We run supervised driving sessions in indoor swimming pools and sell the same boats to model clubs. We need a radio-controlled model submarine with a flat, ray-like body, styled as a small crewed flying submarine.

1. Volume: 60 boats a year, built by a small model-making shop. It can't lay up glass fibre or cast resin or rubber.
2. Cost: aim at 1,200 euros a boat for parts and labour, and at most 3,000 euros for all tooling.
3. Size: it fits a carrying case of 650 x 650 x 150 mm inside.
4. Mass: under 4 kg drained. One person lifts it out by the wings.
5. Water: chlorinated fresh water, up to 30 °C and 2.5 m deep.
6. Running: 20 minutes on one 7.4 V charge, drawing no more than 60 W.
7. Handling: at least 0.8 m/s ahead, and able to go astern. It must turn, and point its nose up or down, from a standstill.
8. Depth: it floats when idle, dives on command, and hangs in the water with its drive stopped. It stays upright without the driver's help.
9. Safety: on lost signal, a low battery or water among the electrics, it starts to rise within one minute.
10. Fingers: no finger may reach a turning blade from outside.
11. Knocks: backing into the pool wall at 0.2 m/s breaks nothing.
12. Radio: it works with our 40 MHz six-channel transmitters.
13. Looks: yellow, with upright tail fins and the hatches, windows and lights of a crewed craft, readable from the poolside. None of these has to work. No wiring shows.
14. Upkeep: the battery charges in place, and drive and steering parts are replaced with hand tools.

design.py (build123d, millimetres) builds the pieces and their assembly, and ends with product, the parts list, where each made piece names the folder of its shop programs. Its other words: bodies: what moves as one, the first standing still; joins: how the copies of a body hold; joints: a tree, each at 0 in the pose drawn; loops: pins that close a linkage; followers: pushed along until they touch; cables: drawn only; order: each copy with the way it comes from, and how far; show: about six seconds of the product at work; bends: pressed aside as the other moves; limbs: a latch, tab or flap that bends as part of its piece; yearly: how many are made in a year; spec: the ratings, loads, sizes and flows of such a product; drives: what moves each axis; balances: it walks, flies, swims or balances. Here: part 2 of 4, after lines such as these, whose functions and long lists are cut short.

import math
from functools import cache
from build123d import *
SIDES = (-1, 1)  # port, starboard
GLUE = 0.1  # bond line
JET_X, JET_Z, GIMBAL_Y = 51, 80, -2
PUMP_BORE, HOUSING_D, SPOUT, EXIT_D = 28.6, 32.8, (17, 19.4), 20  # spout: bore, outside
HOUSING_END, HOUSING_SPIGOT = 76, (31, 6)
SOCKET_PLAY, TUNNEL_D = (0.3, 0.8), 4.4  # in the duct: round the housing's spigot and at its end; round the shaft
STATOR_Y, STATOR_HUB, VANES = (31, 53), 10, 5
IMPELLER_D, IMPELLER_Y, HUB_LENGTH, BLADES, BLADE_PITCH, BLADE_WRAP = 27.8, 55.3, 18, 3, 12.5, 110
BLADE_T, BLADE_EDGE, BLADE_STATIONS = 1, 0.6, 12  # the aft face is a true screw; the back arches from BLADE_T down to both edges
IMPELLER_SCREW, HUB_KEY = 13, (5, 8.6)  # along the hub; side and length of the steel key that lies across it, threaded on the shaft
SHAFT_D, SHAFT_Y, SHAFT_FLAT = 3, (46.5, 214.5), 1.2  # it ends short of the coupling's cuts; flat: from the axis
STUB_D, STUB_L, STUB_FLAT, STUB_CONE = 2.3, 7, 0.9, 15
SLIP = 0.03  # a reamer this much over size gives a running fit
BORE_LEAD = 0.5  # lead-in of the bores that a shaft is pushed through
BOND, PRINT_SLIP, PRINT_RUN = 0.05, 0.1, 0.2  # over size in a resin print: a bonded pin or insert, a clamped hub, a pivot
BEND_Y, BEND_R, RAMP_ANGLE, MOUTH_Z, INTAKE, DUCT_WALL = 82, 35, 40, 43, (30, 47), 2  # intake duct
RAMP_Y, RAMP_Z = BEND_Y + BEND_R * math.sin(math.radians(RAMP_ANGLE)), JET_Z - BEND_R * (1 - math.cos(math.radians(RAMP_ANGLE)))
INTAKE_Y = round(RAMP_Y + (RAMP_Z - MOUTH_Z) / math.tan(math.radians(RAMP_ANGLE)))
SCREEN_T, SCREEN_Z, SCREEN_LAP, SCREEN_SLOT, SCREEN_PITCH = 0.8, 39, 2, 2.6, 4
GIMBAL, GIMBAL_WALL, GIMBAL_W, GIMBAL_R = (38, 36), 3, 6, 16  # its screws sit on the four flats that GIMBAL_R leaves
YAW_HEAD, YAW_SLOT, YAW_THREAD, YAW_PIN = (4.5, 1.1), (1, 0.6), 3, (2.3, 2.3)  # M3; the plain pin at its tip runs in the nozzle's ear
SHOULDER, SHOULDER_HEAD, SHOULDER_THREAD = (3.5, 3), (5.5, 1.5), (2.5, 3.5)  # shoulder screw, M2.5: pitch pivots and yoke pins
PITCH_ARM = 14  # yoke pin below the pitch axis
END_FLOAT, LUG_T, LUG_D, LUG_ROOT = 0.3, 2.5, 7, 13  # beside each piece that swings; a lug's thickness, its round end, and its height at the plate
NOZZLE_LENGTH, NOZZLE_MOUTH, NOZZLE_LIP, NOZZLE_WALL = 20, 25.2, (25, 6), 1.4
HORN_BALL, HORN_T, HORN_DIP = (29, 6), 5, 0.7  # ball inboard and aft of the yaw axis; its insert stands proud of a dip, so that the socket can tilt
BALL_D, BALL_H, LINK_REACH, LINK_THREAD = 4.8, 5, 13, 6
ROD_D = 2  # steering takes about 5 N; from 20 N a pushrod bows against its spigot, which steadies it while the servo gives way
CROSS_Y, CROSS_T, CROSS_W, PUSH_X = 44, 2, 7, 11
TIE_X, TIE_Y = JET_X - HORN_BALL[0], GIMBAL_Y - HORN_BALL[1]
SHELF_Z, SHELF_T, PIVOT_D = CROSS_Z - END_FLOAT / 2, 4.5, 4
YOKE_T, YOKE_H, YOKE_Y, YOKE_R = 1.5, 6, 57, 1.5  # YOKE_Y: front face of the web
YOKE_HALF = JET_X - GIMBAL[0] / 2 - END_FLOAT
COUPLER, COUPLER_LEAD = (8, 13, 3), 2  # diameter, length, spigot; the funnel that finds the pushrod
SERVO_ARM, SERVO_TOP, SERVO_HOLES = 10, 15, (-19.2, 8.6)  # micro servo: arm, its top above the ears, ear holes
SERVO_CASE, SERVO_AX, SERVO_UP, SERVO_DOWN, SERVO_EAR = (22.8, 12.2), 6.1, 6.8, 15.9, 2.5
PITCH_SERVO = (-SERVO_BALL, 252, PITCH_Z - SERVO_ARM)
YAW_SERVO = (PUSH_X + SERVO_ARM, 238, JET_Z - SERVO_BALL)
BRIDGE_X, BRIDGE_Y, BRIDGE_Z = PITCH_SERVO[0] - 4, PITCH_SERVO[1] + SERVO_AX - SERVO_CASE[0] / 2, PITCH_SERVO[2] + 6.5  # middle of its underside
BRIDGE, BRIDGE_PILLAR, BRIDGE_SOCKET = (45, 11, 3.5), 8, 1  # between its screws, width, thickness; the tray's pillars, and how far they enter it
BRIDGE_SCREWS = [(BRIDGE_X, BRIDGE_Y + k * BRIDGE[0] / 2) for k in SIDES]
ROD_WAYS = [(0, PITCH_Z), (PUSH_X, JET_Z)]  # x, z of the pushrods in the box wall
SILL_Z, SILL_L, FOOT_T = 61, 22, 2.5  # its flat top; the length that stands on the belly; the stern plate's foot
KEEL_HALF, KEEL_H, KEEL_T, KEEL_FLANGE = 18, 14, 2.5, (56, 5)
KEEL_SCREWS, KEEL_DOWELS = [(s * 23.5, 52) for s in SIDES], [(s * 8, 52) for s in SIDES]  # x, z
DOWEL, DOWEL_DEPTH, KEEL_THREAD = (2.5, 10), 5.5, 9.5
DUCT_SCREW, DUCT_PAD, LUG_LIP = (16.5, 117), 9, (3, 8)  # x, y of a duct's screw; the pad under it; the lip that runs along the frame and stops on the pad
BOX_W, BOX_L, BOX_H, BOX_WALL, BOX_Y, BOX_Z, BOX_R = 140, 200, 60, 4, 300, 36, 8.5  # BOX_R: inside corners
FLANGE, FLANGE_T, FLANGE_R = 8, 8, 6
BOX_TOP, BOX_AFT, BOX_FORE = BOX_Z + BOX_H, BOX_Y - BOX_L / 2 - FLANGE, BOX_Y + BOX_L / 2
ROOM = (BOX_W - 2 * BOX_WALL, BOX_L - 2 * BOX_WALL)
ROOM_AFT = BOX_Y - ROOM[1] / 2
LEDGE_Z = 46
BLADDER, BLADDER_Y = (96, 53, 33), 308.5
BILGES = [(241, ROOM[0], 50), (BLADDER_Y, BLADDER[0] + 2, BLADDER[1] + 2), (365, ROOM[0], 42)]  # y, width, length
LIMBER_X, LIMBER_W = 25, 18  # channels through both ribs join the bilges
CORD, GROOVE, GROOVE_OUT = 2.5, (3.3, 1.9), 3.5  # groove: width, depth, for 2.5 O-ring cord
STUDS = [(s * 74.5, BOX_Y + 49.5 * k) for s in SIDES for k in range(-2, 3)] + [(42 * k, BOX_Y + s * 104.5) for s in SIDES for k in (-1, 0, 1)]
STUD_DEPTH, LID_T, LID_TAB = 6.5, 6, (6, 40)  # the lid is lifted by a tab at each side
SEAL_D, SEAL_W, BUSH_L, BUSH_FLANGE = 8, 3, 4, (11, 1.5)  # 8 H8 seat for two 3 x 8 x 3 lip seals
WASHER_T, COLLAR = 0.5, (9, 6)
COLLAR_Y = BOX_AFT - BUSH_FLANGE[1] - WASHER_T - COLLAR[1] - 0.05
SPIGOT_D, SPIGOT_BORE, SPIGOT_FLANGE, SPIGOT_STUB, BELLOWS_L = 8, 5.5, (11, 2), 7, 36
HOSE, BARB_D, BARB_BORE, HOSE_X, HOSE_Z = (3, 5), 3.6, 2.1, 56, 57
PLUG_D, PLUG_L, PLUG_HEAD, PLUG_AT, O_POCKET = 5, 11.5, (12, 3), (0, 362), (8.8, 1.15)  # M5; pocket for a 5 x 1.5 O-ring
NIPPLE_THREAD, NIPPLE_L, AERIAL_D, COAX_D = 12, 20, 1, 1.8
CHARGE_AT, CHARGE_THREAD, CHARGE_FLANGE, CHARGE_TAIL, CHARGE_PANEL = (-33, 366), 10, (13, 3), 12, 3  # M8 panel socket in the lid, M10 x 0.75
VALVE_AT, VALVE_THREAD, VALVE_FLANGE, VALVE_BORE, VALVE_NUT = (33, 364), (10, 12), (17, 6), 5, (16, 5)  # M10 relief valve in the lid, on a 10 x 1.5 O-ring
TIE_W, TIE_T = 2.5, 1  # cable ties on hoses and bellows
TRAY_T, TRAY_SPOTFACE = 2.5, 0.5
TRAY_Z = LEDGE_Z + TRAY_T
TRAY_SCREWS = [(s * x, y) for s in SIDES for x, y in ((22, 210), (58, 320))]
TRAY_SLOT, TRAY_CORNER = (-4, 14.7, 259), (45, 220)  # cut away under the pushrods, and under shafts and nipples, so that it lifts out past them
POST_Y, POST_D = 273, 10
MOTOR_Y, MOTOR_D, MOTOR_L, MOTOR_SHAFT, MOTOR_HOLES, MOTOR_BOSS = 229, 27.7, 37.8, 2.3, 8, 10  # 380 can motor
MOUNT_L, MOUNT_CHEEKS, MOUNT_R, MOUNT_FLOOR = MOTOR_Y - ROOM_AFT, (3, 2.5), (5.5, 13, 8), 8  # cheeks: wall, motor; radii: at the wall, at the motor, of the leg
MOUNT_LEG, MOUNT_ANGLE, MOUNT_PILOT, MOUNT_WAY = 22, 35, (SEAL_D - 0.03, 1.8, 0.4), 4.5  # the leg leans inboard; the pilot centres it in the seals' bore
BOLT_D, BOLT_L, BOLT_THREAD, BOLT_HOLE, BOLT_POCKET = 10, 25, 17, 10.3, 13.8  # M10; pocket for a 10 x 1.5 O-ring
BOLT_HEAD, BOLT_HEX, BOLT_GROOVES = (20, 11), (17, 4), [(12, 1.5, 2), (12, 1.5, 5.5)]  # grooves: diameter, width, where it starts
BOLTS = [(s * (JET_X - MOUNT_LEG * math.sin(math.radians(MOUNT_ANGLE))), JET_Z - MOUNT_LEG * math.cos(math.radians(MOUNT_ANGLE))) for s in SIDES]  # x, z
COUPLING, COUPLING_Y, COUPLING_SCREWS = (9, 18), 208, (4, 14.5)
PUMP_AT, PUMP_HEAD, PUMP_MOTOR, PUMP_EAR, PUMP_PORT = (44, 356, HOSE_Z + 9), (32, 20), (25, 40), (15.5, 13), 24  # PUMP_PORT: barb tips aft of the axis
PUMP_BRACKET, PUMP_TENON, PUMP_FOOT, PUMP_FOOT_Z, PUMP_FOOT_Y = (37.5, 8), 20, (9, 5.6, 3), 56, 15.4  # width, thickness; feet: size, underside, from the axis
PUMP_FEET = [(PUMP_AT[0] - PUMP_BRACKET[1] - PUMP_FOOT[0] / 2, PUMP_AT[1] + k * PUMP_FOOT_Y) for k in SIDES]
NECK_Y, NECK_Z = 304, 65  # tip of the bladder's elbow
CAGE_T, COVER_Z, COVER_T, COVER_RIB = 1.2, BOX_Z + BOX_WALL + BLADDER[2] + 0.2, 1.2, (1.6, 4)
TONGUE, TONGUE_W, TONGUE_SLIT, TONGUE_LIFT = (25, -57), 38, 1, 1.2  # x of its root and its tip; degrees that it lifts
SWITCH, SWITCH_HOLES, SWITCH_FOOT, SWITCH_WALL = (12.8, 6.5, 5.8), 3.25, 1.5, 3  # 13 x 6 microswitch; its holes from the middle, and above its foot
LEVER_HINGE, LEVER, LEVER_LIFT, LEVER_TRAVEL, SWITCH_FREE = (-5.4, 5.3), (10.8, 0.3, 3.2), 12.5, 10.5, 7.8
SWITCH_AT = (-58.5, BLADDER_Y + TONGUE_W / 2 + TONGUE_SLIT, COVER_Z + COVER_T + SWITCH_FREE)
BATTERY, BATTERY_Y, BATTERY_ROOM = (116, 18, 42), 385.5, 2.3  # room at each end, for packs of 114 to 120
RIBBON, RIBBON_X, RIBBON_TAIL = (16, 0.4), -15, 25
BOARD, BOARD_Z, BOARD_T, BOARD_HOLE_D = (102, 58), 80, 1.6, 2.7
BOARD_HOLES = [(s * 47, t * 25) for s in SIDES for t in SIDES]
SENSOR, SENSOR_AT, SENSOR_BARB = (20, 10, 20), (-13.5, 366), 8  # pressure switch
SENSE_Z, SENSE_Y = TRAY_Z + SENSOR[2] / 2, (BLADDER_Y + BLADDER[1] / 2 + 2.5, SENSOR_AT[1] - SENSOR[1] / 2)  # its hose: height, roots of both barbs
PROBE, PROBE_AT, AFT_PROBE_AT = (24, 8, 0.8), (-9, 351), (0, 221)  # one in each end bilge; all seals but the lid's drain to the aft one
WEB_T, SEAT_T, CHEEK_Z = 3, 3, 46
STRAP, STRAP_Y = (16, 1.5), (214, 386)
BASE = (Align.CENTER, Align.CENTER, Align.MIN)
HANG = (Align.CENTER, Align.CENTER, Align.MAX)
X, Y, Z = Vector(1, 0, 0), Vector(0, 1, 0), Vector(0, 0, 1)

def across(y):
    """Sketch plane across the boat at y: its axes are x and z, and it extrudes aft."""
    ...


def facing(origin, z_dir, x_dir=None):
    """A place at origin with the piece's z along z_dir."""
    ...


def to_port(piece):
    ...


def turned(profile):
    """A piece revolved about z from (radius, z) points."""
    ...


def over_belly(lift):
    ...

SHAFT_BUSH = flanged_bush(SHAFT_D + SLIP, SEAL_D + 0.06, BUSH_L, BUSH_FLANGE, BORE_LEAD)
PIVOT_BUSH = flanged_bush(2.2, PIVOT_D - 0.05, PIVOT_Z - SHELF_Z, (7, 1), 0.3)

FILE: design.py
def make_shaft_bush():
    return turned(SHAFT_BUSH)


def make_pivot_bush():
    return turned(PIVOT_BUSH)


@cache
def make_starboard_impeller():
    hub = STATOR_HUB / 2
    with BuildPart(mode=Mode.PRIVATE) as blade:
        for along in (k / (BLADE_STATIONS - 1) for k in range(BLADE_STATIONS)):
            with BuildSketch(Plane.XZ.rotated((0, 0, BLADE_WRAP * along))):
                with Locations((hub - 1, 2 + BLADE_PITCH * BLADE_WRAP * along / 360)):
                    Rectangle(IMPELLER_D / 2 - hub + 1, BLADE_EDGE + (BLADE_T - BLADE_EDGE) * 4 * along * (1 - along), align=Align.MIN)
        loft()
    with BuildPart() as impeller:
        add(turned([(0, 0), (hub, 0), (hub, HUB_LENGTH - 2), (hub - 2, HUB_LENGTH), (0, HUB_LENGTH)]))
        with PolarLocations(0, BLADES, start_angle=5):
            add(blade.part)
        with Locations((0, 0, HUB_LENGTH)):
            CounterSinkHole((SHAFT_D + PRINT_SLIP) / 2, SHAFT_D / 2 + BORE_LEAD, counter_sink_angle=90)
        with Locations((0, 0, IMPELLER_SCREW)):  # window for the key
            Box(HUB_KEY[0] + PRINT_SLIP, 2 * hub, HUB_KEY[0] + PRINT_SLIP, mode=Mode.SUBTRACT)
    return impeller.part


def make_port_impeller():
    return to_port(make_starboard_impeller())


def make_hub_key():
    """The shaft runs through it along y. Its set screw's force stays in the steel; its four sides drive the impeller and take the thrust."""
    side, length = HUB_KEY
    with BuildPart() as key:
        Box(side, side, length)
        with Locations(facing((0, side / 2, 0), Y)):
            CounterSinkHole((SHAFT_D + SLIP) / 2, SHAFT_D / 2 + BORE_LEAD, counter_sink_angle=90)
        Cylinder(1.5, length, align=BASE, mode=Mode.SUBTRACT)  # M3 set screw
    return key.part


SHAFT_LENGTH = SHAFT_Y[1] - SHAFT_Y[0]
SET_SCREW_Y = (IMPELLER_Y + IMPELLER_SCREW, COLLAR_Y + COLLAR[1] / 2, COUPLING_Y + COUPLING_SCREWS[0])
SHAFT_FLATS = list(zip(SET_SCREW_Y, (SHAFT_FLAT, SHAFT_FLAT, STUB_FLAT)))
FLAT_LENGTH, SHAFT_CHAMFER, STUB_CHAMFER = 6, 0.4, 0.2
STUB_ROOT = SHAFT_LENGTH - STUB_L
CONE_ROOT = STUB_ROOT - (SHAFT_D - STUB_D) / 2 / math.tan(math.radians(STUB_CONE))
SHAFT_PROFILE = [(0, 0), (SHAFT_D / 2 - SHAFT_CHAMFER, 0), (SHAFT_D / 2, SHAFT_CHAMFER), (SHAFT_D / 2, CONE_ROOT), (STUB_D / 2, STUB_ROOT),
                 (STUB_D / 2, SHAFT_LENGTH - STUB_CHAMFER), (STUB_D / 2 - STUB_CHAMFER, SHAFT_LENGTH), (0, SHAFT_LENGTH)]


def make_drive_shaft():
    with BuildPart() as shaft:
        add(turned(SHAFT_PROFILE))
        with Locations(*[(0, flat + 1, y - SHAFT_Y[0]) for y, flat in SHAFT_FLATS]):
            Box(SHAFT_D, 2, FLAT_LENGTH, mode=Mode.SUBTRACT)
    return shaft.part


COLLAR_BORE = SHAFT_D + SLIP
COLLAR_PROFILE = [(COLLAR_BORE / 2 + BORE_LEAD, 0), (COLLAR[0] / 2 - 0.3, 0), (COLLAR[0] / 2, 0.3), (COLLAR[0] / 2, COLLAR[1] - 0.3), (COLLAR[0] / 2 - 0.3, COLLAR[1]),
                  (COLLAR_BORE / 2, COLLAR[1]), (COLLAR_BORE / 2, BORE_LEAD)]


def make_thrust_collar():
    with BuildPart() as collar:
        add(turned(COLLAR_PROFILE))
        with Locations(facing((0, 0, COLLAR[1] / 2), Y)):
            Cylinder(1.5, COLLAR[0], align=BASE, mode=Mode.SUBTRACT)  # M3 set screw
    return collar.part


def ramp(wall):
    """The pipe from the pump's bore down to the intake, `wall` outside the water."""
    with BuildPart() as pipe:
        with BuildLine(Plane.YZ.offset(JET_X)) as path:
            Line((HOUSING_END - 1, JET_Z), (BEND_Y, JET_Z))
            CenterArc((BEND_Y, JET_Z - BEND_R), BEND_R, 90, -RAMP_ANGLE)
            PolarLine((RAMP_Y, RAMP_Z), 75, -RAMP_ANGLE)
        with BuildSketch(across(HOUSING_END - 1)):
            with Locations((JET_X, JET_Z)):
                Circle(PUMP_BORE / 2 + wall)
        sweep(path=path.wire())
        split(bisect_by=Plane.XY.offset(MOUTH_Z - 0.5))
    return pipe.part


@cache
def make_starboard_duct():
    a, b = INTAKE[0] / 2 + SCREEN_LAP, INTAKE[1] / 2 + SCREEN_LAP
    socket_y, socket = HOUSING_END - HOUSING_SPIGOT[1] + SOCKET_PLAY[1], HOUSING_SPIGOT[0] / 2 + SOCKET_PLAY[0]
    stop = DUCT_SCREW[1] - DUCT_PAD / 2
    with BuildPart() as duct:
        with BuildSketch(Plane.XY.offset(10)):  # flange on the belly
            with Locations((JET_X, INTAKE_Y)):
                Ellipse(a + 6, b + 6)
        extrude(amount=MOUTH_Z - 12)
        add(Pos(0, 0, 2.2) * over_belly(0), mode=Mode.SUBTRACT)
        with BuildSketch(Plane.XY.offset(10)):  # trunk
            with Locations((JET_X, INTAKE_Y)):
                Ellipse(a + DUCT_WALL, b + DUCT_WALL)
        extrude(amount=MOUTH_Z + 1 - 10)
        add(Pos(0, 0, GLUE) * over_belly(0), mode=Mode.INTERSECT)
        add(ramp(DUCT_WALL))
        with Locations(facing((JET_X, socket_y, JET_Z), Y)):
            Cylinder(socket + DUCT_WALL, HOUSING_SPIGOT[1] + DUCT_WALL, align=BASE)
        with Locations(facing((JET_X, RAMP_Y, JET_Z), Y)):  # shaft tunnel
            Cylinder(4.5, 36, align=BASE)
        with BuildSketch(Plane.XY.offset(SILL_Z)):  # lug on the keel frame
            with Locations((DUCT_SCREW[0] - 4, stop - LUG_LIP[1])):
                Rectangle(JET_X - DUCT_SCREW[0], LUG_LIP[1] + DUCT_PAD, align=Align.MIN)
            with Locations(DUCT_SCREW):
                Circle(1.7, mode=Mode.SUBTRACT)
        extrude(amount=FOOT_T)
        with BuildSketch(Plane.XY.offset(SILL_Z)) as lip:
            with Locations((KEEL_HALF + PRINT_SLIP, stop)):
                Rectangle(*LUG_LIP, align=(Align.MIN, Align.MAX))
            chamfer(lip.vertices().group_by(Axis.Y)[-1].sort_by(Axis.X)[0], 1)
        extrude(amount=-LUG_LIP[0])
        add(ramp(0), mode=Mode.SUBTRACT)
        with Locations(facing((JET_X, socket_y, JET_Z), Y)):
            Cylinder(socket, HOUSING_SPIGOT[1], align=BASE, mode=Mode.SUBTRACT)
            Cone(socket + 0.6, socket, 0.6, align=BASE, mode=Mode.SUBTRACT)
        with Locations(facing((JET_X, RAMP_Y + 36, JET_Z), Y)):
            CounterSinkHole(TUNNEL_D / 2, TUNNEL_D / 2 + 2 * BORE_LEAD, counter_sink_angle=90)
        for grow, top in ((0, MOUTH_Z - 0.5), (SCREEN_LAP, SCREEN_Z + SCREEN_T)):  # mouth, and the rebate for the screen
            with BuildSketch(Plane.XY.offset(top)):
                with Locations((JET_X, INTAKE_Y)):
                    Ellipse(INTAKE[0] / 2 + grow, INTAKE[1] / 2 + grow)
            extrude(amount=-45, mode=Mode.SUBTRACT)
    return duct.part


def make_port_duct():
    return to_port(make_starboard_duct())


def screen_slots():
    """x and length of each slot of the intake screen."""
    xs = [SCREEN_PITCH * k for k in range(-3, 4)]
    return [(x, round(INTAKE[1] * math.sqrt(1 - ((abs(x) + 1) / (INTAKE[0] / 2)) ** 2))) for x in xs]


SCREEN = tuple(size / 2 + SCREEN_LAP - 0.3 for size in INTAKE)


def make_intake_screen():
    with BuildPart() as screen:
        with BuildSketch():
            Ellipse(*SCREEN)
            for x, length in screen_slots():
                with Locations((x, 0)):
                    SlotOverall(length, SCREEN_SLOT, rotation=90, mode=Mode.SUBTRACT)
        extrude(amount=SCREEN_T)
    return screen.part


YOKE_THREAD = 5


def gimbal_outline():
    """The corner at -x, below, is kept full for the yoke's screw."""
    wide, high = GIMBAL
    with BuildSketch() as outline:
        Rectangle(wide, high)
        lobe, *others = outline.vertices().sort_by_distance((-wide, -high))
        fillet(others, GIMBAL_R)
        fillet(outline.vertices().sort_by_distance(lobe)[0], 2)
        RectangleRounded(wide - 2 * GIMBAL_WALL, high - 2 * GIMBAL_WALL, GIMBAL_R - GIMBAL_WALL, mode=Mode.SUBTRACT)
    return outline.sketch


def make_gimbal_ring():
    """Origin: the crossing of the pitch and yaw axes."""
    with BuildPart() as ring:
        with BuildSketch(Plane.XZ):
            add(gimbal_outline())
        extrude(amount=GIMBAL_W / 2, both=True)
        Hole(YAW_THREAD / 2)
        with Locations(facing((0, 0, 0), X)):
            Hole(SHOULDER_THREAD[0] / 2)
        with Locations(facing((-GIMBAL[0] / 2, 0, -PITCH_ARM), -X)):
            Hole(SHOULDER_THREAD[0] / 2, YOKE_THREAD)
    return ring.part


YAW_TIP, YAW_RELIEF = -GIMBAL_WALL - YAW_PIN[1], (YAW_PIN[0], 1.1, -1.1)  # relief: diameter, width, where it starts
YAW_PROFILE = [(0, YAW_TIP), (YAW_PIN[0] / 2 - 0.25, YAW_TIP), (YAW_PIN[0] / 2, YAW_TIP + 0.25), (YAW_PIN[0] / 2, -GIMBAL_WALL),
               (YAW_THREAD / 2, (YAW_THREAD - YAW_PIN[0]) / 2 - GIMBAL_WALL), (YAW_THREAD / 2, 0), (YAW_HEAD[0] / 2, 0), (YAW_HEAD[0] / 2, YAW_HEAD[1]), (0, YAW_HEAD[1])]


def make_yaw_screw():
    """Its head stops on the ring, and a screwdriver reaches it from outside the hull."""
    with BuildPart() as screw:
        add(grooved(YAW_PROFILE, YAW_RELIEF))
        with Locations((0, 0, YAW_HEAD[1])):
            Box(2 * YAW_HEAD[0], *YAW_SLOT, align=HANG, mode=Mode.SUBTRACT)
    return screw.part


NOZZLE_EAR = GIMBAL[1] / 2 - GIMBAL_WALL - END_FLOAT  # top of the ears that turn on the yaw pins


@cache
def make_starboard_nozzle():
    """Origin: the crossing of the pitch and yaw axes."""
    mouth, bore, lip, end = NOZZLE_MOUTH / 2, EXIT_D / 2, NOZZLE_LIP[0] / 2, -NOZZLE_LENGTH
    bx, by = HORN_BALL
    with BuildPart() as nozzle:
        with BuildSketch():
            Polygon((mouth, 0), (bore, -12), (bore, end), (lip - 1, end), (lip, end + 1), (lip, end + NOZZLE_LIP[1] - 1), (bore + NOZZLE_WALL, end + NOZZLE_LIP[1]),
                    (bore + NOZZLE_WALL, -12), (mouth + NOZZLE_WALL, 0), align=None)
        revolve(axis=Axis.Y)
        with Locations(*[facing((0, 0, k * (mouth + 0.1)), Z * k) for k in SIDES]):
            Cylinder(GIMBAL_W / 2, NOZZLE_EAR - mouth - 0.1, align=BASE)
        # The horn reaches round the ring, so that its ball lies near the pitch axis
        with BuildSketch(Plane.XY.offset(-BALL_H / 2)):
            Polygon((-8, -14.5), (-8, -18.8), (-21, -18.8), (-bx - 2.1, -by - 1.5), (-bx + 2.1, -by + 1.5), (-19.5, -14.5), align=None)
            with Locations((-bx, -by)):
                Circle(2.7)
        extrude(amount=-HORN_T)
        with Locations((-bx, -by, -BALL_H / 2)):
            Hole(5, HORN_DIP)
            CounterBoreHole(1.1, (3 + BOND) / 2, 3)  # M2 insert
        Cylinder(bore, 2 * NOZZLE_LENGTH, rotation=(90, 0, 0), mode=Mode.SUBTRACT)
        Cylinder((YAW_PIN[0] + PRINT_RUN) / 2, 40, mode=Mode.SUBTRACT)
    return nozzle.part


def make_port_nozzle():
    return to_port(make_starboard_nozzle())


# ================================================================ linkage
YOKE_EYE, YOKE_HOLE = SHOULDER[0] + 0.1, COUPLER[2] + 0.1


def make_pitch_yoke():
    """Origin: midway between its two eyes."""
    web = YOKE_Y - GIMBAL_Y
    with BuildPart() as yoke:
        with BuildSketch():
            with Locations((0, web)):
                RectangleRounded(2 * YOKE_HALF, 2 * web, YOKE_R + YOKE_T, align=(Align.CENTER, Align.MAX))
            with Locations((0, web - YOKE_T)):
                RectangleRounded(2 * (YOKE_HALF - YOKE_T), 3 * web, YOKE_R, align=(Align.CENTER, Align.MAX), mode=Mode.SUBTRACT)
        extrude(amount=YOKE_H / 2, both=True)
        with BuildSketch(Plane.YZ):
            with Locations((web, 0)):
                SlotCenterToCenter(2 * web, YOKE_H)
            Circle(YOKE_EYE / 2, mode=Mode.SUBTRACT)
        extrude(amount=YOKE_HALF + 1, both=True, mode=Mode.INTERSECT)
        with Locations(facing((0, web, 0), Y)):
            Hole(YOKE_HOLE / 2, YOKE_T)
    return yoke.part


COUPLER_BORE, COUPLER_SCREW = (ROD_D + 0.1, 11), 8
COUPLER_PROFILE = [(0, -YOKE_T), (COUPLER[2] / 2, -YOKE_T), (COUPLER[2] / 2, 0), (COUPLER[0] / 2, 0), (COUPLER[0] / 2, COUPLER[1] - 0.5), (COUPLER[0] / 2 - 0.5, COUPLER[1]), (0, COUPLER[1])]


def make_rod_coupler():
    with BuildPart() as coupler:
        add(turned(COUPLER_PROFILE))
        with Locations((0, 0, COUPLER[1])):
            CounterSinkHole(COUPLER_BORE[0] / 2, COUPLER_BORE[0] / 2 + COUPLER_LEAD, COUPLER_BORE[1], 90)
        with Locations(facing((0, 0, COUPLER_SCREW), Y)):
            Cylinder(1.5, COUPLER[0], align=BASE, mode=Mode.SUBTRACT)  # M3 set screw
    return coupler.part


CROSS_BALLS = (-TIE_X, TIE_X, PUSH_X)


def make_cross_link():
    with BuildPart() as link:
        with BuildSketch():
            SlotCenterToCenter(2 * TIE_X, CROSS_W)
            Circle(CROSS_W / 2 + 1.5)
            Circle(PIVOT_D / 2, mode=Mode.SUBTRACT)
            with Locations(*[(x, 0) for x in CROSS_BALLS]):
                Circle(1, mode=Mode.SUBTRACT)  # M2
        extrude(amount=CROSS_T)
    return link.part


ROD_END = LINK_REACH - LINK_THREAD  # from a ball's centre to the end of its rod
TIE_ROD = CROSS_Y - TIE_Y - 2 * ROD_END
YAW_ROD = YAW_SERVO[1] - CROSS_Y - 2 * ROD_END
PITCH_ROD_Y = YOKE_Y + 4
PITCH_ROD = PITCH_SERVO[1] - ROD_END - PITCH_ROD_Y
ROD_THREAD, ROD_CHAMFER = 9, 0.25


def rod(length):
    with BuildPart() as piece:
        Cylinder(ROD_D / 2, length, align=BASE)
        chamfer(piece.edges().filter_by(GeomType.CIRCLE), ROD_CHAMFER)
    return piece.part


def make_tie_rod():
    return rod(TIE_ROD)


def make_yaw_pushrod():
    return rod(YAW_ROD)


def make_pitch_pushrod():
    return rod(PITCH_ROD)


# ================================================================ dry box
def cord_line():
    """Size and corner radius of the seal's centre line."""
    return ROOM[0] + 2 * GROOVE_OUT, ROOM[1] + 2 * GROOVE_OUT, BOX_R + GROOVE_OUT


LID = (BOX_W + 2 * FLANGE, BOX_L + 2 * FLANGE, FLANGE_R)
BODY_AFT_R, STUD_HOLE, STUD_CLEARANCE, PLUG_CLEARANCE, TRAY_THREAD = 4, 9, 4, 5.3, 7.6
LIMBER_Y = (BILGES[0][0] + 10, BILGES[-1][0] - 5)


def box_outline():
    """Below the flange. The aft wall is as thick as the flange is wide."""
    with BuildSketch() as body:
        with Locations((0, BOX_AFT)):
            Rectangle(BOX_W, BOX_FORE - BOX_AFT, align=(Align.CENTER, Align.MIN))
        fillet(body.vertices().group_by(Axis.Y)[-1], BOX_R + BOX_WALL)
        fillet(body.vertices().group_by(Axis.Y)[0], BODY_AFT_R)
    return body.sketch


def make_box():
    """Built in the boat's coordinates."""
    w, length, r = cord_line()
    with BuildPart() as box:
        extrude(Pos(0, 0, BOX_Z) * box_outline(), BOX_H)
        with BuildSketch(Plane.XY.offset(BOX_TOP)):
            with Locations((0, BOX_Y)):
                RectangleRounded(*LID)
        extrude(amount=-FLANGE_T)
        with BuildSketch(Plane.XY.offset(LEDGE_Z)):
            with Locations((0, BOX_Y)):
                RectangleRounded(*ROOM, BOX_R)
        extrude(amount=BOX_H, mode=Mode.SUBTRACT)
        with BuildSketch(Plane.XY.offset(LEDGE_Z)):  # bilges; the ribs between them carry the tray
            for y, wide, long in BILGES:
                with Locations((0, y)):
                    RectangleRounded(wide, long, BOX_R)
            with Locations(*[(s * LIMBER_X, sum(LIMBER_Y) / 2) for s in SIDES]):
                Rectangle(LIMBER_W, LIMBER_Y[1] - LIMBER_Y[0])
        extrude(amount=BOX_Z + BOX_WALL - LEDGE_Z, mode=Mode.SUBTRACT)
        with BuildSketch(Plane.XY.offset(BOX_TOP)):
            with Locations((0, BOX_Y)):
                RectangleRounded(w + GROOVE[0], length + GROOVE[0], r + GROOVE[0] / 2)
                RectangleRounded(w - GROOVE[0], length - GROOVE[0], r - GROOVE[0] / 2, mode=Mode.SUBTRACT)
        extrude(amount=-GROOVE[1], mode=Mode.SUBTRACT)
        with Locations(*[(x, y, BOX_TOP) for x, y in STUDS]):
            Hole(1.5, STUD_HOLE)  # M3
        with Locations(*[(x, y, LEDGE_Z) for x, y in TRAY_SCREWS]):
            Hole(1.5, TRAY_THREAD)  # M3
        wall = ROOM_AFT - BOX_AFT
        with Locations(*[facing((s * JET_X, BOX_AFT, JET_Z), -Y) for s in SIDES]):  # one bore centres bush, seals and motor mount
            Hole(SEAL_D / 2, wall)
        with Locations(*[facing((x, BOX_AFT, z), -Y) for x, z in BOLTS]):
            CounterBoreHole(BOLT_HOLE / 2, BOLT_POCKET / 2, O_POCKET[1], wall)
        with Locations(*[facing((x, BOX_AFT, z), -Y) for x, z in KEEL_SCREWS]):
            Hole(1.5, KEEL_THREAD)  # M3
        with Locations(*[facing((x, BOX_AFT, z), -Y) for x, z in KEEL_DOWELS]):
            Hole((DOWEL[0] + BOND) / 2, DOWEL_DEPTH)
        with Locations(*[facing((x, BOX_AFT, z), -Y) for x, z in ROD_WAYS]):
            Hole(SPIGOT_D / 2, wall)
        with Locations(*[facing((s * HOSE_X, BOX_AFT, HOSE_Z), -Y) for s in SIDES]):
            CounterBoreHole(PLUG_D / 2, O_POCKET[0] / 2, O_POCKET[1], wall + 0.5)  # M5
    return box.part


def lid_outline():
    with BuildSketch() as outline:
        RectangleRounded(*LID)
        RectangleRounded(LID[0] + 2 * LID_TAB[0], LID_TAB[1], 2)
        fillet(outline.vertices().filter_by(lambda v: abs(abs(v.X) - LID[0] / 2) < 0.01 and abs(v.Y) < LID_TAB[1]), 3.5)
    return outline.sketch


CHARGE_HOLE, CHARGE_POCKET = CHARGE_THREAD + 0.2, CHARGE_FLANGE[0] + 1


def make_lid():
    with BuildPart() as lid:
        with BuildSketch():
            add(lid_outline())
            with Locations(*[(x, y - BOX_Y) for x, y in STUDS]):
                Circle(STUD_CLEARANCE / 2, mode=Mode.SUBTRACT)
        extrude(amount=LID_T)
        with Locations((PLUG_AT[0], PLUG_AT[1] - BOX_Y, LID_T)):
            CounterBoreHole(PLUG_CLEARANCE / 2, O_POCKET[0] / 2, O_POCKET[1])  # the plug's nut is bonded below
        with Locations((CHARGE_AT[0], CHARGE_AT[1] - BOX_Y, LID_T)):
            CounterBoreHole(CHARGE_HOLE / 2, CHARGE_POCKET / 2, LID_T - CHARGE_PANEL)
        with Locations((VALVE_AT[0], VALVE_AT[1] - BOX_Y, LID_T)):
            CounterBoreHole(BOLT_HOLE / 2, BOLT_POCKET / 2, O_POCKET[1])
    return lid.part


MOUNT_BORE, MOUNT_SCREW = MOTOR_BOSS + 0.05, 2.8


def mount_outline(r):
    """Round the jet's axis at radius r, and round the leg."""
    sine = (r - MOUNT_R[2]) / MOUNT_LEG
    way = Vector(math.sqrt(1 - sine ** 2), -sine)
    high, low = way * r, way * MOUNT_R[2] - Y * MOUNT_LEG
    with BuildSketch() as outline:
        with BuildLine():
            ThreePointArc(high, (0, r), (-high.X, high.Y))
            Line((-high.X, high.Y), (-low.X, low.Y))
            ThreePointArc((-low.X, low.Y), (0, -MOUNT_LEG - MOUNT_R[2]), low)
            Line(low, high)
        make_face()
    return outline.sketch


def make_motor_mount():
    """Origin: on the jet's axis, at the inside of the wall. The leg points to -y."""
    (aft, fore), (pilot, long, lead) = MOUNT_CHEEKS, MOUNT_PILOT
    with BuildPart() as mount:
        extrude(mount_outline(MOUNT_R[0]), MOUNT_L - fore, dir=Z)
        with Locations((0, -MOUNT_FLOOR, aft)):  # room for the coupling
            Box(2 * MOUNT_R[1], 2 * MOUNT_FLOOR, MOUNT_L, align=(Align.CENTER, Align.MIN, Align.MIN), mode=Mode.SUBTRACT)
        extrude(Pos(0, 0, MOUNT_L) * mount_outline(MOUNT_R[1]), fore, dir=-Z)
        Cylinder(pilot / 2, long, align=HANG)
        chamfer(mount.edges().group_by(Axis.Z)[0], lead)
        Hole(MOUNT_WAY / 2)
        with Locations((0, 0, MOUNT_L)):
            Hole(MOUNT_BORE / 2, fore)
            with Locations((-MOTOR_HOLES, 0), (MOTOR_HOLES, 0)):
                Hole(MOUNT_SCREW / 2, fore)
            with Locations((0, -MOUNT_LEG)):
                Hole(BOLT_D / 2)  # M10
    return mount.part


SPIGOT_GROOVE = (7.4, 2, SPIGOT_FLANGE[1] + 1.5)  # diameter, width, where it starts
SPIGOT_PROFILE = [(SPIGOT_BORE / 2, -10), (SPIGOT_D / 2 - 0.35, -10), (SPIGOT_D / 2 - 0.03, -9.5), (SPIGOT_D / 2 - 0.03, 0), (SPIGOT_FLANGE[0] / 2, 0),
                  (SPIGOT_FLANGE[0] / 2, SPIGOT_FLANGE[1]), (SPIGOT_D / 2, SPIGOT_FLANGE[1]), (SPIGOT_D / 2, SPIGOT_FLANGE[1] + SPIGOT_STUB - 1),
                  (SPIGOT_D / 2 - 0.4, SPIGOT_FLANGE[1] + SPIGOT_STUB), (SPIGOT_BORE / 2, SPIGOT_FLANGE[1] + SPIGOT_STUB)]
RELIEF = (3.9, 1.5, -1.5)  # M5 thread relief under a head: diameter, width, where it starts
BARB_NECK = (3.3, 4, 2.3 - NIPPLE_L)  # behind the barb, where the tie lies
HEAD = [(PLUG_D / 2, 0), (PLUG_HEAD[0] / 2, 0), (PLUG_HEAD[0] / 2, PLUG_HEAD[1])]
ROOT_R, LEAD_IN = RELIEF[0] / 2, (PLUG_D - RELIEF[0]) / 2

NIPPLE_PROFILE = [(BARB_BORE / 2, -NIPPLE_L), (HOSE[0] / 2, -NIPPLE_L), (ROOT_R, 2 - NIPPLE_L), (ROOT_R, -NIPPLE_THREAD),
                  (PLUG_D / 2, LEAD_IN - NIPPLE_THREAD), *HEAD, (BARB_BORE / 2, PLUG_HEAD[1])]
PLUG_PROFILE = [(0, -PLUG_L), (ROOT_R, -PLUG_L), (PLUG_D / 2, LEAD_IN - PLUG_L), *HEAD, (0, PLUG_HEAD[1])]


def grooved(profile, *grooves):
    with BuildPart() as piece:
        add(turned(profile))
        for d, width, start in grooves:
            add(turned([(d / 2, start), (20, start), (20, start + width), (d / 2, start + width)]), mode=Mode.SUBTRACT)
    return piece.part


def make_bellows_spigot():
    return grooved(SPIGOT_PROFILE, SPIGOT_GROOVE)


def make_wall_nipple():
    """Water inlet to starboard; to port it is the aerial's gland, and is potted."""
    return grooved(NIPPLE_PROFILE, RELIEF, BARB_NECK)


def make_test_plug():
    """It comes out for the leak test, and stays in while the pack is charged."""
    return grooved(PLUG_PROFILE, RELIEF)


BOLT_PROFILE = [(0, -BOLT_L), (BOLT_D / 2 - 1, -BOLT_L), (BOLT_D / 2, 1 - BOLT_L), (BOLT_D / 2, 0), (BOLT_HEAD[0] / 2, 0), (BOLT_HEAD[0] / 2, BOLT_HEAD[1]), (0, BOLT_HEAD[1])]


def make_cooling_bolt():
    """Draws a motor mount to the wall; its finned head stands in the flood water."""
    with BuildPart() as bolt:
        add(grooved(BOLT_PROFILE, *BOLT_GROOVES))
        with BuildSketch(Plane.XY.offset(BOLT_HEAD[1])):
            Circle(BOLT_HEAD[0])
            RegularPolygon(BOLT_HEX[0] / 2, 6, major_radius=False, mode=Mode.SUBTRACT)
        extrude(amount=-BOLT_HEX[1], mode=Mode.SUBTRACT)
    return bolt.part


PUMP_SCREWS = [(PUMP_AT[1] + PUMP_EAR[0], PUMP_AT[2] + k * PUMP_EAR[1]) for k in SIDES]  # y, z
PILOT_SMALL, PILOT, PILOT_DEPTH = 1.9, 2.5, 8  # pilots for 2.2 and 2.9 tapping screws


def make_tray():
    """Carries servos, pump, bladder, board, battery and radio. Built in the boat's coordinates."""
    case_y = SERVO_AX - SERVO_CASE[0] / 2
    with BuildPart() as tray:
        with BuildSketch(Plane.XY.offset(LEDGE_Z)):
            with Locations((0, BOX_Y)):
                RectangleRounded(ROOM[0] - 0.8, ROOM[1] - 0.8, BOX_R)
            with Locations((0, BLADDER_Y)):
                RectangleRounded(BLADDER[0] + 1, BLADDER[1] + 1, 14, mode=Mode.SUBTRACT)
            with Locations(PROBE_AT):
                Circle(4, mode=Mode.SUBTRACT)  # passes the probe's plug
            with Locations((PUMP_AT[0] - PUMP_BRACKET[1] / 2, PUMP_AT[1])):
                Rectangle(PUMP_BRACKET[1] + 0.4, PUMP_TENON + 0.4, mode=Mode.SUBTRACT)
            left, right, end = TRAY_SLOT
            with Locations(((left + right) / 2, ROOM_AFT)):
                RectangleRounded(right - left, 2 * (end - ROOM_AFT), 3, mode=Mode.SUBTRACT)
            with Locations(*[(s * BOX_W / 2, ROOM_AFT) for s in SIDES]):
                RectangleRounded(BOX_W - 2 * TRAY_CORNER[0], 2 * (TRAY_CORNER[1] - ROOM_AFT), 3, mode=Mode.SUBTRACT)
        extrude(amount=TRAY_T)
        with Locations(*[(x, y, TRAY_Z) for x, y in TRAY_SCREWS]):
            CounterBoreHole(1.7, 3.2, TRAY_SPOTFACE)
        # Yaw servo: it slides in from the slot between two posts, and its lead under the fore one, which is open to that side
        x, y, z = YAW_SERVO
        with Locations((x - SERVO_CASE[1] / 2, y + case_y, LEDGE_Z)):
            Box(SERVO_CASE[1] + 3, SERVO_CASE[0] + 12, z - LEDGE_Z, align=(Align.MIN, Align.CENTER, Align.MIN))
        with Locations((x, y + case_y, LEDGE_Z)):
            Box(SERVO_CASE[1] + 0.8, SERVO_CASE[0] + 0.5, 30, align=BASE, mode=Mode.SUBTRACT)
        with BuildSketch(across(y + SERVO_AX)):
            Polygon((x + 2.5, TRAY_Z), (x + 2.5, TRAY_Z + 4.5), (x - 4, TRAY_Z + 11), (x - 4, z), (x - 7, z), (x - 7, TRAY_Z), align=None)
        extrude(amount=8, dir=Y, mode=Mode.SUBTRACT)
        with Locations(*[(x, y + d, z) for d in SERVO_HOLES]):
            Hole(PILOT_SMALL / 2, PILOT_DEPTH)
        # Pillars of the pitch servo's bridge
        with Locations(*[(x, y, BRIDGE_Z + BRIDGE_SOCKET) for x, y in BRIDGE_SCREWS]):
            Cylinder(BRIDGE_PILLAR / 2, BRIDGE_Z + BRIDGE_SOCKET - TRAY_Z, align=HANG)
            chamfer(tray.edges(Select.LAST).group_by(Axis.Z)[-1], 0.4)
            Hole(2, 5.5)  # M3 heat-set inserts
        # The bladder's cage, slotted for its elbow and its stub
        with BuildSketch(Plane.XY.offset(TRAY_Z)):
            with Locations((0, BLADDER_Y)):
                RectangleRounded(BLADDER[0] + 1 + 2 * CAGE_T, BLADDER[1] + 1 + 2 * CAGE_T, 14 + CAGE_T)
                RectangleRounded(BLADDER[0] + 1, BLADDER[1] + 1, 14, mode=Mode.SUBTRACT)
        extrude(amount=COVER_Z - TRAY_Z)
        with Locations((BLADDER[0] / 2, NECK_Y - 11, NECK_Z - 3.5)):
            Box(8, 7, BLADDER[2], align=BASE, mode=Mode.SUBTRACT)
        with Locations((SENSOR_AT[0], BLADDER_Y + BLADDER[1] / 2, SENSE_Z - 3.5)):
            Box(7, 8, BLADDER[2], align=BASE, mode=Mode.SUBTRACT)
        # Centre post under the lid, and the posts of cover and board
        with Locations((0, POST_Y, TRAY_Z)):
            Cylinder(POST_D / 2, BOX_TOP - TRAY_Z - 0.1, align=BASE)
        with Locations(*[(x, BLADDER_Y + y, COVER_Z) for x, y in BOARD_HOLES]):
            Cylinder(3.5, COVER_Z - LEDGE_Z, align=HANG)
            Hole(PILOT_SMALL / 2, PILOT_DEPTH + 1)
        # Pillars of the pump's bracket
        with Locations(*[(x, y, PUMP_FOOT_Z) for x, y in PUMP_FEET]):
            Box(PUMP_FOOT[0] - 1, PUMP_FOOT[1], PUMP_FOOT_Z - TRAY_Z, align=HANG)
            Hole(PILOT_SMALL / 2, PILOT_DEPTH)
        # Fence round the battery
        with Locations((0, BATTERY_Y - BATTERY[1] / 2 - 1.2, TRAY_Z)):
            Box(60, 2, 14, align=BASE)
        with Locations(*[(s * (BATTERY[0] / 2 + BATTERY_ROOM + 1), BATTERY_Y - 1, TRAY_Z) for s in SIDES]):
            Box(2, 12, 14, align=BASE)
        with Locations((RIBBON_X, BATTERY_Y, TRAY_Z - 0.5)):  # way for the pull ribbon
            Box(RIBBON[0] + 1, BATTERY[1] + 5, 20, align=BASE, mode=Mode.SUBTRACT)
    return tray.part


def make_servo_bridge():
    """Built in the boat's coordinates."""
    x, y, z = PITCH_SERVO
    with BuildPart() as bridge:
        with BuildSketch(Plane.XY.offset(BRIDGE_Z)):
            with Locations((BRIDGE_X, BRIDGE_Y)):
                SlotCenterToCenter(*BRIDGE[:2], rotation=90)
        extrude(amount=BRIDGE[2])
        with Locations(*[facing((u, v, BRIDGE_Z), -Z) for u, v in BRIDGE_SCREWS]):
            CounterBoreHole(1.7, BRIDGE_PILLAR / 2 + 0.15, BRIDGE_SOCKET)
        with Locations(*[(x - PILOT_DEPTH / 2, BRIDGE_Y + k * (SERVO_CASE[0] / 2 + 3.25), BRIDGE_Z) for k in SIDES]):  # posts for the servo's ears
            Box(PILOT_DEPTH, 6, BRIDGE_Z - z + 5, align=HANG)
        with Locations(*[facing((x, y + d, z), X) for d in SERVO_HOLES]):
            Hole(PILOT_SMALL / 2, PILOT_DEPTH)
    return bridge.part


def make_pump_bracket():
    """Built in the boat's coordinates."""
    (x, y, z), (wide, thick) = PUMP_AT, PUMP_BRACKET
    with BuildPart() as bracket:
        with BuildSketch(Plane.YZ.offset(x)) as wall:
            with Locations((y - PUMP_FOOT_Y - PUMP_FOOT[1] / 2, TRAY_Z + 0.3)):
                Rectangle(wide, z + 17 - TRAY_Z, align=Align.MIN)
            with Locations((y, LEDGE_Z)):
                Rectangle(PUMP_TENON, 2 * TRAY_T, align=(Align.CENTER, Align.MIN))
            chamfer(wall.vertices().group_by(Axis.Y)[0], 0.8)
            with Locations((y, z + 20)):
                SlotCenterToCenter(40, PUMP_MOTOR[0] + 0.4, rotation=90, mode=Mode.SUBTRACT)
            with Locations(*PUMP_SCREWS):
                Circle(PILOT / 2, mode=Mode.SUBTRACT)
        extrude(amount=-thick)
        with Locations(*[(u, v, PUMP_FOOT_Z) for u, v in PUMP_FEET]):
            Box(*PUMP_FOOT, align=BASE)
            Hole(1.25)
    return bracket.part


def make_bladder_cover():
    """Lies between the cage and the board, and keeps the bladder off the board's pins. Built in the boat's coordinates."""
    (root, tip), (x, y, z) = TONGUE, SWITCH_AT
    with BuildPart() as cover:
        with BuildSketch(Plane.XY.offset(COVER_Z)):
            with Locations((0, BLADDER_Y)):
                RectangleRounded(*BOARD, 4)
            with Locations((tip, BLADDER_Y)):
                Rectangle(root - tip, TONGUE_W + 2 * TONGUE_SLIT, align=(Align.MIN, Align.CENTER), mode=Mode.SUBTRACT)
                Rectangle(root - tip, TONGUE_W, align=(Align.MIN, Align.CENTER))
            with Locations((x - SWITCH[0] / 2, y)):  # ear for the switch
                Rectangle(SWITCH[0] + 6, 8, align=Align.MIN)
        extrude(amount=COVER_T)
        with Locations(*[(0, BLADDER_Y + k * (BOARD[1] - COVER_RIB[0]) / 2, COVER_Z) for k in SIDES]):
            Box(BOARD[0] - 10, *COVER_RIB, align=BASE)
        with Locations(*[(u, BLADDER_Y + v, COVER_Z) for u, v in BOARD_HOLES]):
            Cylinder(3.5, BOARD_Z - COVER_Z, align=BASE)
            Hole(1.25)
        with BuildSketch(across(y)):
            with Locations((x - SWITCH[0] / 2, COVER_Z)):
                Rectangle(SWITCH[0], z + 3 - COVER_Z, align=Align.MIN)
                Rectangle(SWITCH[0] + 3, BOARD_Z - 1 - COVER_Z, align=Align.MIN)  # tied to the nearest post
            with Locations(*[(x + k * SWITCH_HOLES, z) for k in SIDES]):
                Circle(1, mode=Mode.SUBTRACT)
        extrude(amount=SWITCH_WALL, dir=Y)
    return cover.part


def make_control_board():
    with BuildPart() as board:
        with BuildSketch():
            Rectangle(*BOARD)
            with Locations(*BOARD_HOLES):
                Circle(BOARD_HOLE_D / 2, mode=Mode.SUBTRACT)
        extrude(amount=BOARD_T)
    return board.part


# ================================================================ bought parts
def block(size):
    with BuildPart() as piece:
        Box(*size, align=BASE)
        fillet(piece.edges().filter_by(Axis.Z), 1.5)
    return piece.part


def tube(bore, d, length):
    return turned([(bore / 2, 0), (d / 2, 0), (d / 2, length), (bore / 2, length)])


def cap_screw(d, length, head, key):
    """ISO 4762."""
    with BuildPart() as screw:
        add(turned([(0, -length), (d * 0.38, -length), (d / 2, d * 0.12 - length), (d / 2, 0), (head / 2, 0), (head / 2, d * 0.9), (head / 2 - d * 0.1, d), (0, d)]))
        with BuildSketch(Plane.XY.offset(d)):
            RegularPolygon(key / 2, 6, major_radius=False)
        extrude(amount=-d * 0.55, mode=Mode.SUBTRACT)
    return screw.part


def pan_screw(d, length, head, high, point=0.12):
    """ISO 7045, and tapping screws with their longer point."""
    with BuildPart() as screw:
        add(turned([(0, -length), (d * (0.38 if point < 0.2 else 0.1), -length), (d / 2, d * point - length), (d / 2, 0), (head / 2, 0), (head / 2, high * 0.5), (head * 0.3, high), (0, high)]))
        with Locations((0, 0, high)), PolarLocations(0, 2, angular_range=180):
            Box(head * 0.5, d * 0.22, high * 0.55, align=HANG, mode=Mode.SUBTRACT)
    return screw.part


def make_set_screw():
    with BuildPart() as screw:
        add(turned([(0, -3), (1.15, -3), (1.5, -2.64), (1.5, 0), (0, 0)]))
        with BuildSketch():
            RegularPolygon(0.75, 6, major_radius=False)
        extrude(amount=-1.2, mode=Mode.SUBTRACT)
    return screw.part


def make_shoulder_screw():
    """The underside of the head is z = 0."""
    (d, length), (head, high), (m, reach) = SHOULDER, SHOULDER_HEAD, SHOULDER_THREAD
    with BuildPart() as screw:
        add(turned([(0, -length - reach), (m / 2 - 0.3, -length - reach), (m / 2, 0.3 - length - reach), (m / 2, -length), (d / 2, -length), (d / 2, 0),
                    (head / 2, 0), (head / 2, high - 0.3), (head / 2 - 0.3, high), (0, high)]))
        with BuildSketch(Plane.XY.offset(high)):
            RegularPolygon(1, 6, major_radius=False)
        extrude(amount=-high, mode=Mode.SUBTRACT)
    return screw.part


def hex_nut(d, flats, high):
    """ISO 4032."""
    with BuildPart() as nut:
        with BuildSketch():
            RegularPolygon(flats / 2, 6, major_radius=False, rotation=30)
            Circle(d / 2, mode=Mode.SUBTRACT)
        extrude(amount=high)
    return nut.part


def threaded_insert(d, length):
    return turned([(d / 2, -length), (d / 2 + 0.5, -length), (d / 2 + 0.5, 0), (d / 2, 0)])


def pin(length, d):
    return turned([(0, 0), (0.4 * d, 0), (d / 2, 0.1 * d), (d / 2, length - 0.1 * d), (0.4 * d, length), (0, length)])


def make_o_ring(bore):
    with BuildPart() as ring:
        Torus(bore / 2 + 0.75, 0.75)
    return ring.part


def make_lid_seal():
    w, length, r = cord_line()
    with BuildSketch() as line:
        RectangleRounded(w, length, r)
    with BuildPart() as cord:
        with BuildSketch(Plane.XZ):
            with Locations((w / 2, 0)):
                Circle(CORD / 2)
        sweep(path=line.wire())
    return cord.part


def make_lip_seal():
    """Its lip faces the pressure, at z = SEAL_W."""
    return turned([(2, 0), (SEAL_D / 2 + 0.05, 0), (SEAL_D / 2 + 0.05, SEAL_W), (3.1, SEAL_W), (3.1, 1), (2.5, 1), (2.1, 2.6), (SHAFT_D / 2 - 0.12, 2.4), (SHAFT_D / 2 - 0.12, 2)])


def make_bellows():
    """The wide cuff grips the spigot and the narrow one the rod; the folds take the stroke."""
    folds = [(6.5 if k % 2 else 4.4, SPIGOT_STUB + 1 + 2.2 * k) for k in range(10)]
    cuff, nose = SPIGOT_D / 2 - 0.2, ROD_D / 2 - 0.15
    outside = [(cuff + 1.2, 0), (cuff + 1.2, SPIGOT_STUB), *folds, (nose + 1.5, BELLOWS_L - 5), (nose + 1.5, BELLOWS_L)]
    inside = [(cuff, 0), (cuff, SPIGOT_STUB), *[(r - 1, z) for r, z in folds], (nose, BELLOWS_L - 5), (nose, BELLOWS_L)]
    return turned(outside + inside[::-1])


def make_link_ball():
    with BuildPart() as ball:
        Sphere(BALL_D / 2)
        Cylinder(1.3, BALL_H)
        Hole(1.03)
    return ball.part


def make_link_socket():
    """Its shank points along x."""
    with BuildPart() as socket:
        Cylinder(3.4, 2.6)
        with Locations(facing((2, 0, 0), X)):
            Cone(1.25, 2, 3, align=BASE)
            with Locations((0, 0, 3)):
                Cylinder(2, LINK_REACH - 5, align=BASE)
        Sphere(BALL_D / 2 + 0.03, mode=Mode.SUBTRACT)
        with Locations(facing((LINK_REACH, 0, 0), X)):
            Hole(1, LINK_THREAD + 1.5)
    return socket.part


def make_motor():
    with BuildPart() as motor:
        Cylinder(MOTOR_D / 2, MOTOR_L - 5.5, align=HANG)
        fillet(motor.faces().sort_by(Axis.Z)[-1].edges(), 0.9)
        Cylinder(MOTOR_D / 2 - 0.5, MOTOR_L, align=HANG)  # end cap
        Cylinder(MOTOR_BOSS / 2, 2, align=BASE)
        Cylinder(MOTOR_SHAFT / 2 + 0.02, 6, mode=Mode.SUBTRACT)
        with Locations((0, 0, -MOTOR_L)):
            Cylinder(5, 2.5, align=HANG)  # rear bearing
            with Locations((-9, 0), (9, 0)):
                Box(0.4, 2.8, 5, align=HANG)  # terminals
        with Locations((-MOTOR_HOLES, 0), (MOTOR_HOLES, 0)):
            Cylinder(1.25, 7, mode=Mode.SUBTRACT)
        with Locations((0, MOTOR_D / 2, -8), (0, -MOTOR_D / 2, -8)):
            Box(9.7, 4, 8, mode=Mode.SUBTRACT)  # vents
    return motor.part


def make_suppressor():
    """In the motor's coordinates: soldered on both terminals and on the can's rear boss."""
    with BuildPart() as board:
        with BuildSketch(Plane.XY.offset(-MOTOR_L - 2.5)):
            RectangleRounded(23, 9, 2)
            with Locations((-9, 0), (9, 0)):
                Rectangle(0.5, 2.9, mode=Mode.SUBTRACT)
        extrude(amount=-0.8)
        with Locations(*[(x, y, -MOTOR_L - 3.3) for x, y in ((-4, 1.5), (4, 1.5), (0, -2.5))]):
            Box(3.2, 1.6, 1, align=HANG)
    return board.part


def make_motor_shaft():
    return turned([(0, -2.9), (MOTOR_SHAFT / 2, -2.9), (MOTOR_SHAFT / 2, 11.8), (MOTOR_SHAFT / 2 - 0.2, 12), (0, 12)])


def make_coupling():
    d, length = COUPLING
    with BuildPart() as coupling:
        Cylinder(d / 2, length, align=BASE)
        Hole(MOTOR_SHAFT / 2 + 0.01)
        with Locations(*[Location((0, 0, 7.2 + 1.3 * k), (0, 0, 90 * k)) * Pos(d / 2, 0, 0) for k in range(4)]):
            Box(d, d + 1, 0.5, mode=Mode.SUBTRACT)  # the cuts that let it flex
        with Locations(*[facing((0, 0, z), Y) for z in COUPLING_SCREWS]):
            Cylinder(1.5, d, align=BASE, mode=Mode.SUBTRACT)
    return coupling.part


def make_servo_case():
    """The underside of the ears is z = 0; the lead leaves at +x."""
    mid = SERVO_AX - SERVO_CASE[0] / 2
    with BuildPart() as case:
        with Locations((mid, 0, -SERVO_DOWN)):
            Box(*SERVO_CASE, SERVO_UP + SERVO_DOWN, align=BASE)
        fillet(case.edges().filter_by(Axis.Z), 0.6)
        with BuildSketch():
            with Locations((mid, 0)):
                RectangleRounded(32.3, SERVO_CASE[1], 1)
            with Locations(*[(x, 0) for x in SERVO_HOLES]):
                Circle(1.15, mode=Mode.SUBTRACT)
        extrude(amount=SERVO_EAR)
        with Locations((0, 0, SERVO_UP)):
            Cylinder(5.8, 4, align=BASE)
            with Locations((-6.6, 0)):
                Cylinder(2.8, 4, align=BASE)
        with Locations((0, 0, SERVO_UP + 4)):
            Hole(2.45, 2)
    return case.part


def make_servo_output():
    """Spline with its arm, which points along y."""
    with BuildPart() as output:
        with Locations((0, 0, SERVO_UP + 2.05)):
            Cylinder(2.4, 4, align=BASE)
        with BuildSketch(Plane.XY.offset(SERVO_TOP)):
            Circle(3.6)
            with Locations((0, SERVO_ARM / 2)):
                SlotCenterToCenter(SERVO_ARM, 5, rotation=90)
            with Locations((0, SERVO_ARM)):
                Circle(1, mode=Mode.SUBTRACT)
        extrude(amount=-3)
        with Locations((0, 0, SERVO_TOP)):
            Cylinder(1.8, 0.8, align=BASE)  # the arm's screw
    return output.part


def make_ballast_pump():
    """z is its axis, z = 0 the face of its flange; the ports point to -x."""
    d, high = PUMP_HEAD
    with BuildPart() as pump:
        Cylinder(PUMP_MOTOR[0] / 2, PUMP_MOTOR[1], align=HANG)
        with Locations(*[(k * 7, 0, -PUMP_MOTOR[1]) for k in SIDES]):
            Box(0.4, 2.8, 4, align=HANG)  # terminals
        with BuildSketch():
            for k in SIDES:
                SlotCenterPoint((PUMP_EAR[0] / 2, k * PUMP_EAR[1] / 2), (PUMP_EAR[0], k * PUMP_EAR[1]), 7)
            with Locations(*[(PUMP_EAR[0], k * PUMP_EAR[1]) for k in SIDES]):
                Circle(1.6, mode=Mode.SUBTRACT)
        extrude(amount=2)
        Cylinder(d / 2, high, align=BASE)
        with Locations(*[facing((0, k * (PUMP_AT[2] - HOSE_Z), HOSE_X - PUMP_AT[0]), -X) for k in SIDES]):
            Cylinder(3.2, d / 2, align=BASE)
            Cylinder(BARB_D / 2, PUMP_PORT, align=BASE)
            Cylinder(BARB_BORE / 2, PUMP_PORT, align=BASE, mode=Mode.SUBTRACT)
        with Locations((0, 0, high)):
            Hole(d / 2 - 3.5, 13)
            Hole(2.03, 17)
    return pump.part


def make_pump_rotor():
    with BuildPart() as rotor:
        with Locations((0, 0, PUMP_HEAD[1] - 16.9)):
            Cylinder(2, 15, align=BASE)
        with Locations((0, 0, PUMP_HEAD[1] - 3)):
            Cylinder(9, 2, align=BASE)
            with PolarLocations(7.5, 3):
                Cylinder(4, 9, align=HANG)  # rollers
    return rotor.part


def make_bladder():
    """It stands on z = 0, with its elbow to starboard and its second stub forward."""
    floor = BOX_Z + BOX_WALL
    corner = Vector(HOSE_X, NECK_Y - 11 - BLADDER_Y, NECK_Z - floor)
    with BuildPart() as bladder:
        with BuildSketch():
            RectangleRounded(*BLADDER[:2], 14)
        extrude(amount=BLADDER[2])
        fillet(bladder.faces().filter_by(Axis.Z).edges(), 5)
        with Locations(facing(corner + X * 2.6, -X)):
            Cylinder(2.6, 16, align=BASE)
        with Locations(facing(corner, Y)):
            Cylinder(BARB_D / 2, 11, align=BASE)
            Cylinder(BARB_BORE / 2, 11, align=BASE, mode=Mode.SUBTRACT)
        with Locations(facing(corner + X * 1.4, -X)):
            Cylinder(1.3, 18, align=BASE, mode=Mode.SUBTRACT)
        with Locations(facing((SENSOR_AT[0], SENSE_Y[0] - BLADDER_Y, SENSE_Z - floor), Y)):
            Cylinder(2.6, 4, align=HANG)
            Cylinder(BARB_D / 2, SENSOR_BARB, align=BASE)
            Cylinder(BARB_BORE / 2, 2 * SENSOR_BARB, mode=Mode.SUBTRACT)
        with BuildPart(mode=Mode.SUBTRACT) as water:
            with BuildSketch(Plane.XY.offset(0.5)):
                RectangleRounded(BLADDER[0] - 1, BLADDER[1] - 1, 13.5)
            extrude(amount=BLADDER[2] - 1)
            fillet(water.faces().filter_by(Axis.Z).edges(), 4.5)
    return bladder.part


def make_pressure_switch():
    """It stands on z = 0, with its barb aft; the back of its diaphragm is open to the box's air."""
    with BuildPart() as switch:
        Box(*SENSOR, align=BASE)
        fillet(switch.edges().filter_by(Axis.Y), 3)
        with Locations(facing((0, -SENSOR[1] / 2, SENSOR[2] / 2), -Y)):
            Cylinder(BARB_D / 2, SENSOR_BARB, align=BASE)
            Cylinder(BARB_BORE / 2, SENSOR_BARB, align=BASE, mode=Mode.SUBTRACT)
        with Locations(*[(k * 3, 0, SENSOR[2]) for k in SIDES]):
            Box(2.8, 0.5, 4, align=BASE)  # terminals
    return switch.part


def make_full_switch():
    """A broad side lies on z = 0; the origin is between its holes, and the lever at +y."""
    length, high, thick = SWITCH
    with BuildPart() as switch:
        with BuildSketch():
            with Locations((0, high / 2 - SWITCH_FOOT)):
                Rectangle(length, high)
            with Locations((-SWITCH_HOLES, 0), (SWITCH_HOLES, 0)):
                Circle(1, mode=Mode.SUBTRACT)
        extrude(amount=thick)
        with Locations(*[(k * 5.08, -SWITCH_FOOT, thick / 2) for k in (-1, 0, 1)]):
            Box(1.2, 3.5, 0.5, align=(Align.CENTER, Align.MAX, Align.CENTER))  # terminals
    return switch.part


def make_switch_lever():
    with BuildPart() as lever:
        with Locations(Location((*LEVER_HINGE, SWITCH[2] / 2), (0, 0, LEVER_LIFT))):
            Box(*LEVER, align=(Align.MIN, Align.CENTER, Align.CENTER))
            Cylinder(0.28, LEVER[2])
    return lever.part


def make_charge_socket():
    """The flange's sealed seat is z = 0."""
    (d, t), r = CHARGE_FLANGE, CHARGE_THREAD / 2
    with BuildPart() as socket:
        add(turned([(0, -CHARGE_TAIL), (r, -CHARGE_TAIL), (r, 0), (d / 2, 0), (d / 2, t), (4, t), (4, t - 7), (2.7, t - 7), (2.7, t - 0.5), (0, t - 0.5)]))
        with Locations((0, 0, -CHARGE_TAIL)), PolarLocations(1.75, 4, start_angle=45):
            Cylinder(0.65, 3, align=HANG)  # solder ends
    return socket.part


def make_charge_cap():
    return turned([(0, 0), (2.9, 0), (2.9, -5), (4, -5), (4, 0), (6, 0), (6, 6), (5, 7), (0, 7)])


def make_relief_valve():
    """The flange's sealed seat is z = 0. Only pressure from below opens it; the gas leaves by the slot round its head."""
    (d, long), (flange, high), bore = VALVE_THREAD, VALVE_FLANGE, VALVE_BORE / 2
    return grooved([(bore, -long), (d / 2 - 0.8, -long), (d / 2, 0.8 - long), (d / 2, 0), (flange / 2, 0), (flange / 2, high - 0.5),
                    (flange / 2 - 0.5, high), (0, high), (0, 2), (bore, 2)], (flange - 5, 1, 3.5))


def make_pull_ribbon():
    """Bonded to the tray ahead of the pack; it runs under it, and its tail lies aft. Built in the boat's coordinates."""
    t, low, high, aft = RIBBON[1], TRAY_Z - 0.5, TRAY_Z + BATTERY[2] - 2, BATTERY_Y - BATTERY[1] / 2 - 0.1
    with BuildPart() as ribbon:
        with BuildSketch(Plane.YZ.offset(RIBBON_X)):
            Polygon((aft + BATTERY[1] + 1, low), (aft + BATTERY[1] + 1, low + t), (aft, low + t), (aft, high + t), (aft - RIBBON_TAIL, high + t),
                    (aft - RIBBON_TAIL, high), (aft - t, high), (aft - t, low), align=None)
        extrude(amount=RIBBON[0] / 2, both=True)
    return ribbon.part


BARB_Y = PUMP_AT[1] - PUMP_PORT
INLET_HOSE_Y = ROOM_AFT + 1


def make_inlet_hose():
    return tube(*HOSE, BARB_Y + 7 - INLET_HOSE_Y)


def make_switch_hose():
    return tube(*HOSE, SENSE_Y[1] - SENSE_Y[0] - 2)


def make_bladder_hose():
    """Built in the boat's coordinates."""
    low, high = Vector(HOSE_X, NECK_Y, NECK_Z), Vector(HOSE_X, BARB_Y, 2 * PUMP_AT[2] - HOSE_Z)
    with BuildPart() as hose:
        with BuildLine() as path:
            Line(low - Y * 7, low)
            rise = TangentArc(low, (low + high) / 2, tangent=Y)
            TangentArc(rise @ 1, high, tangent=rise % 1)
            Line(high, high + Y * 7)
        with BuildSketch(Plane(low - Y * 7, z_dir=Y)):
            Circle(HOSE[1] / 2)
            Circle(HOSE[0] / 2, mode=Mode.SUBTRACT)
        sweep(path=path.wire())
    return hose.part


def cable_tie(d):
    """Drawn tight round a diameter and cut off; its head lies at +x."""
    with BuildPart() as tie:
        Cylinder(d / 2 + TIE_T, TIE_W)
        with Locations((d / 2 + 2, 0, 0)):
            Box(3.5, 4, TIE_W + 1.5)
        Hole(d / 2)
    return tie.part


def make_strap():
    """Looped round the lid and the saddle's seat."""
    def loop(grow):
        side = [(BOX_W / 2 + 0.2 + SEAT_T + grow, BOX_Z - SEAT_T - grow), (LID[0] / 2 + grow, BOX_TOP - FLANGE_T), (LID[0] / 2 + grow, BOX_TOP + LID_T + grow)]
        return side + [(-x, z) for x, z in side[::-1]]
    with BuildPart() as strap:
        with BuildSketch(Plane.XZ) as band:
            Polygon(*loop(STRAP[1]), align=None)
            fillet(band.vertices(), STRAP[1])
            Polygon(*loop(0), align=None, mode=Mode.SUBTRACT)
        extrude(amount=STRAP[0] / 2, both=True)
    return strap.part
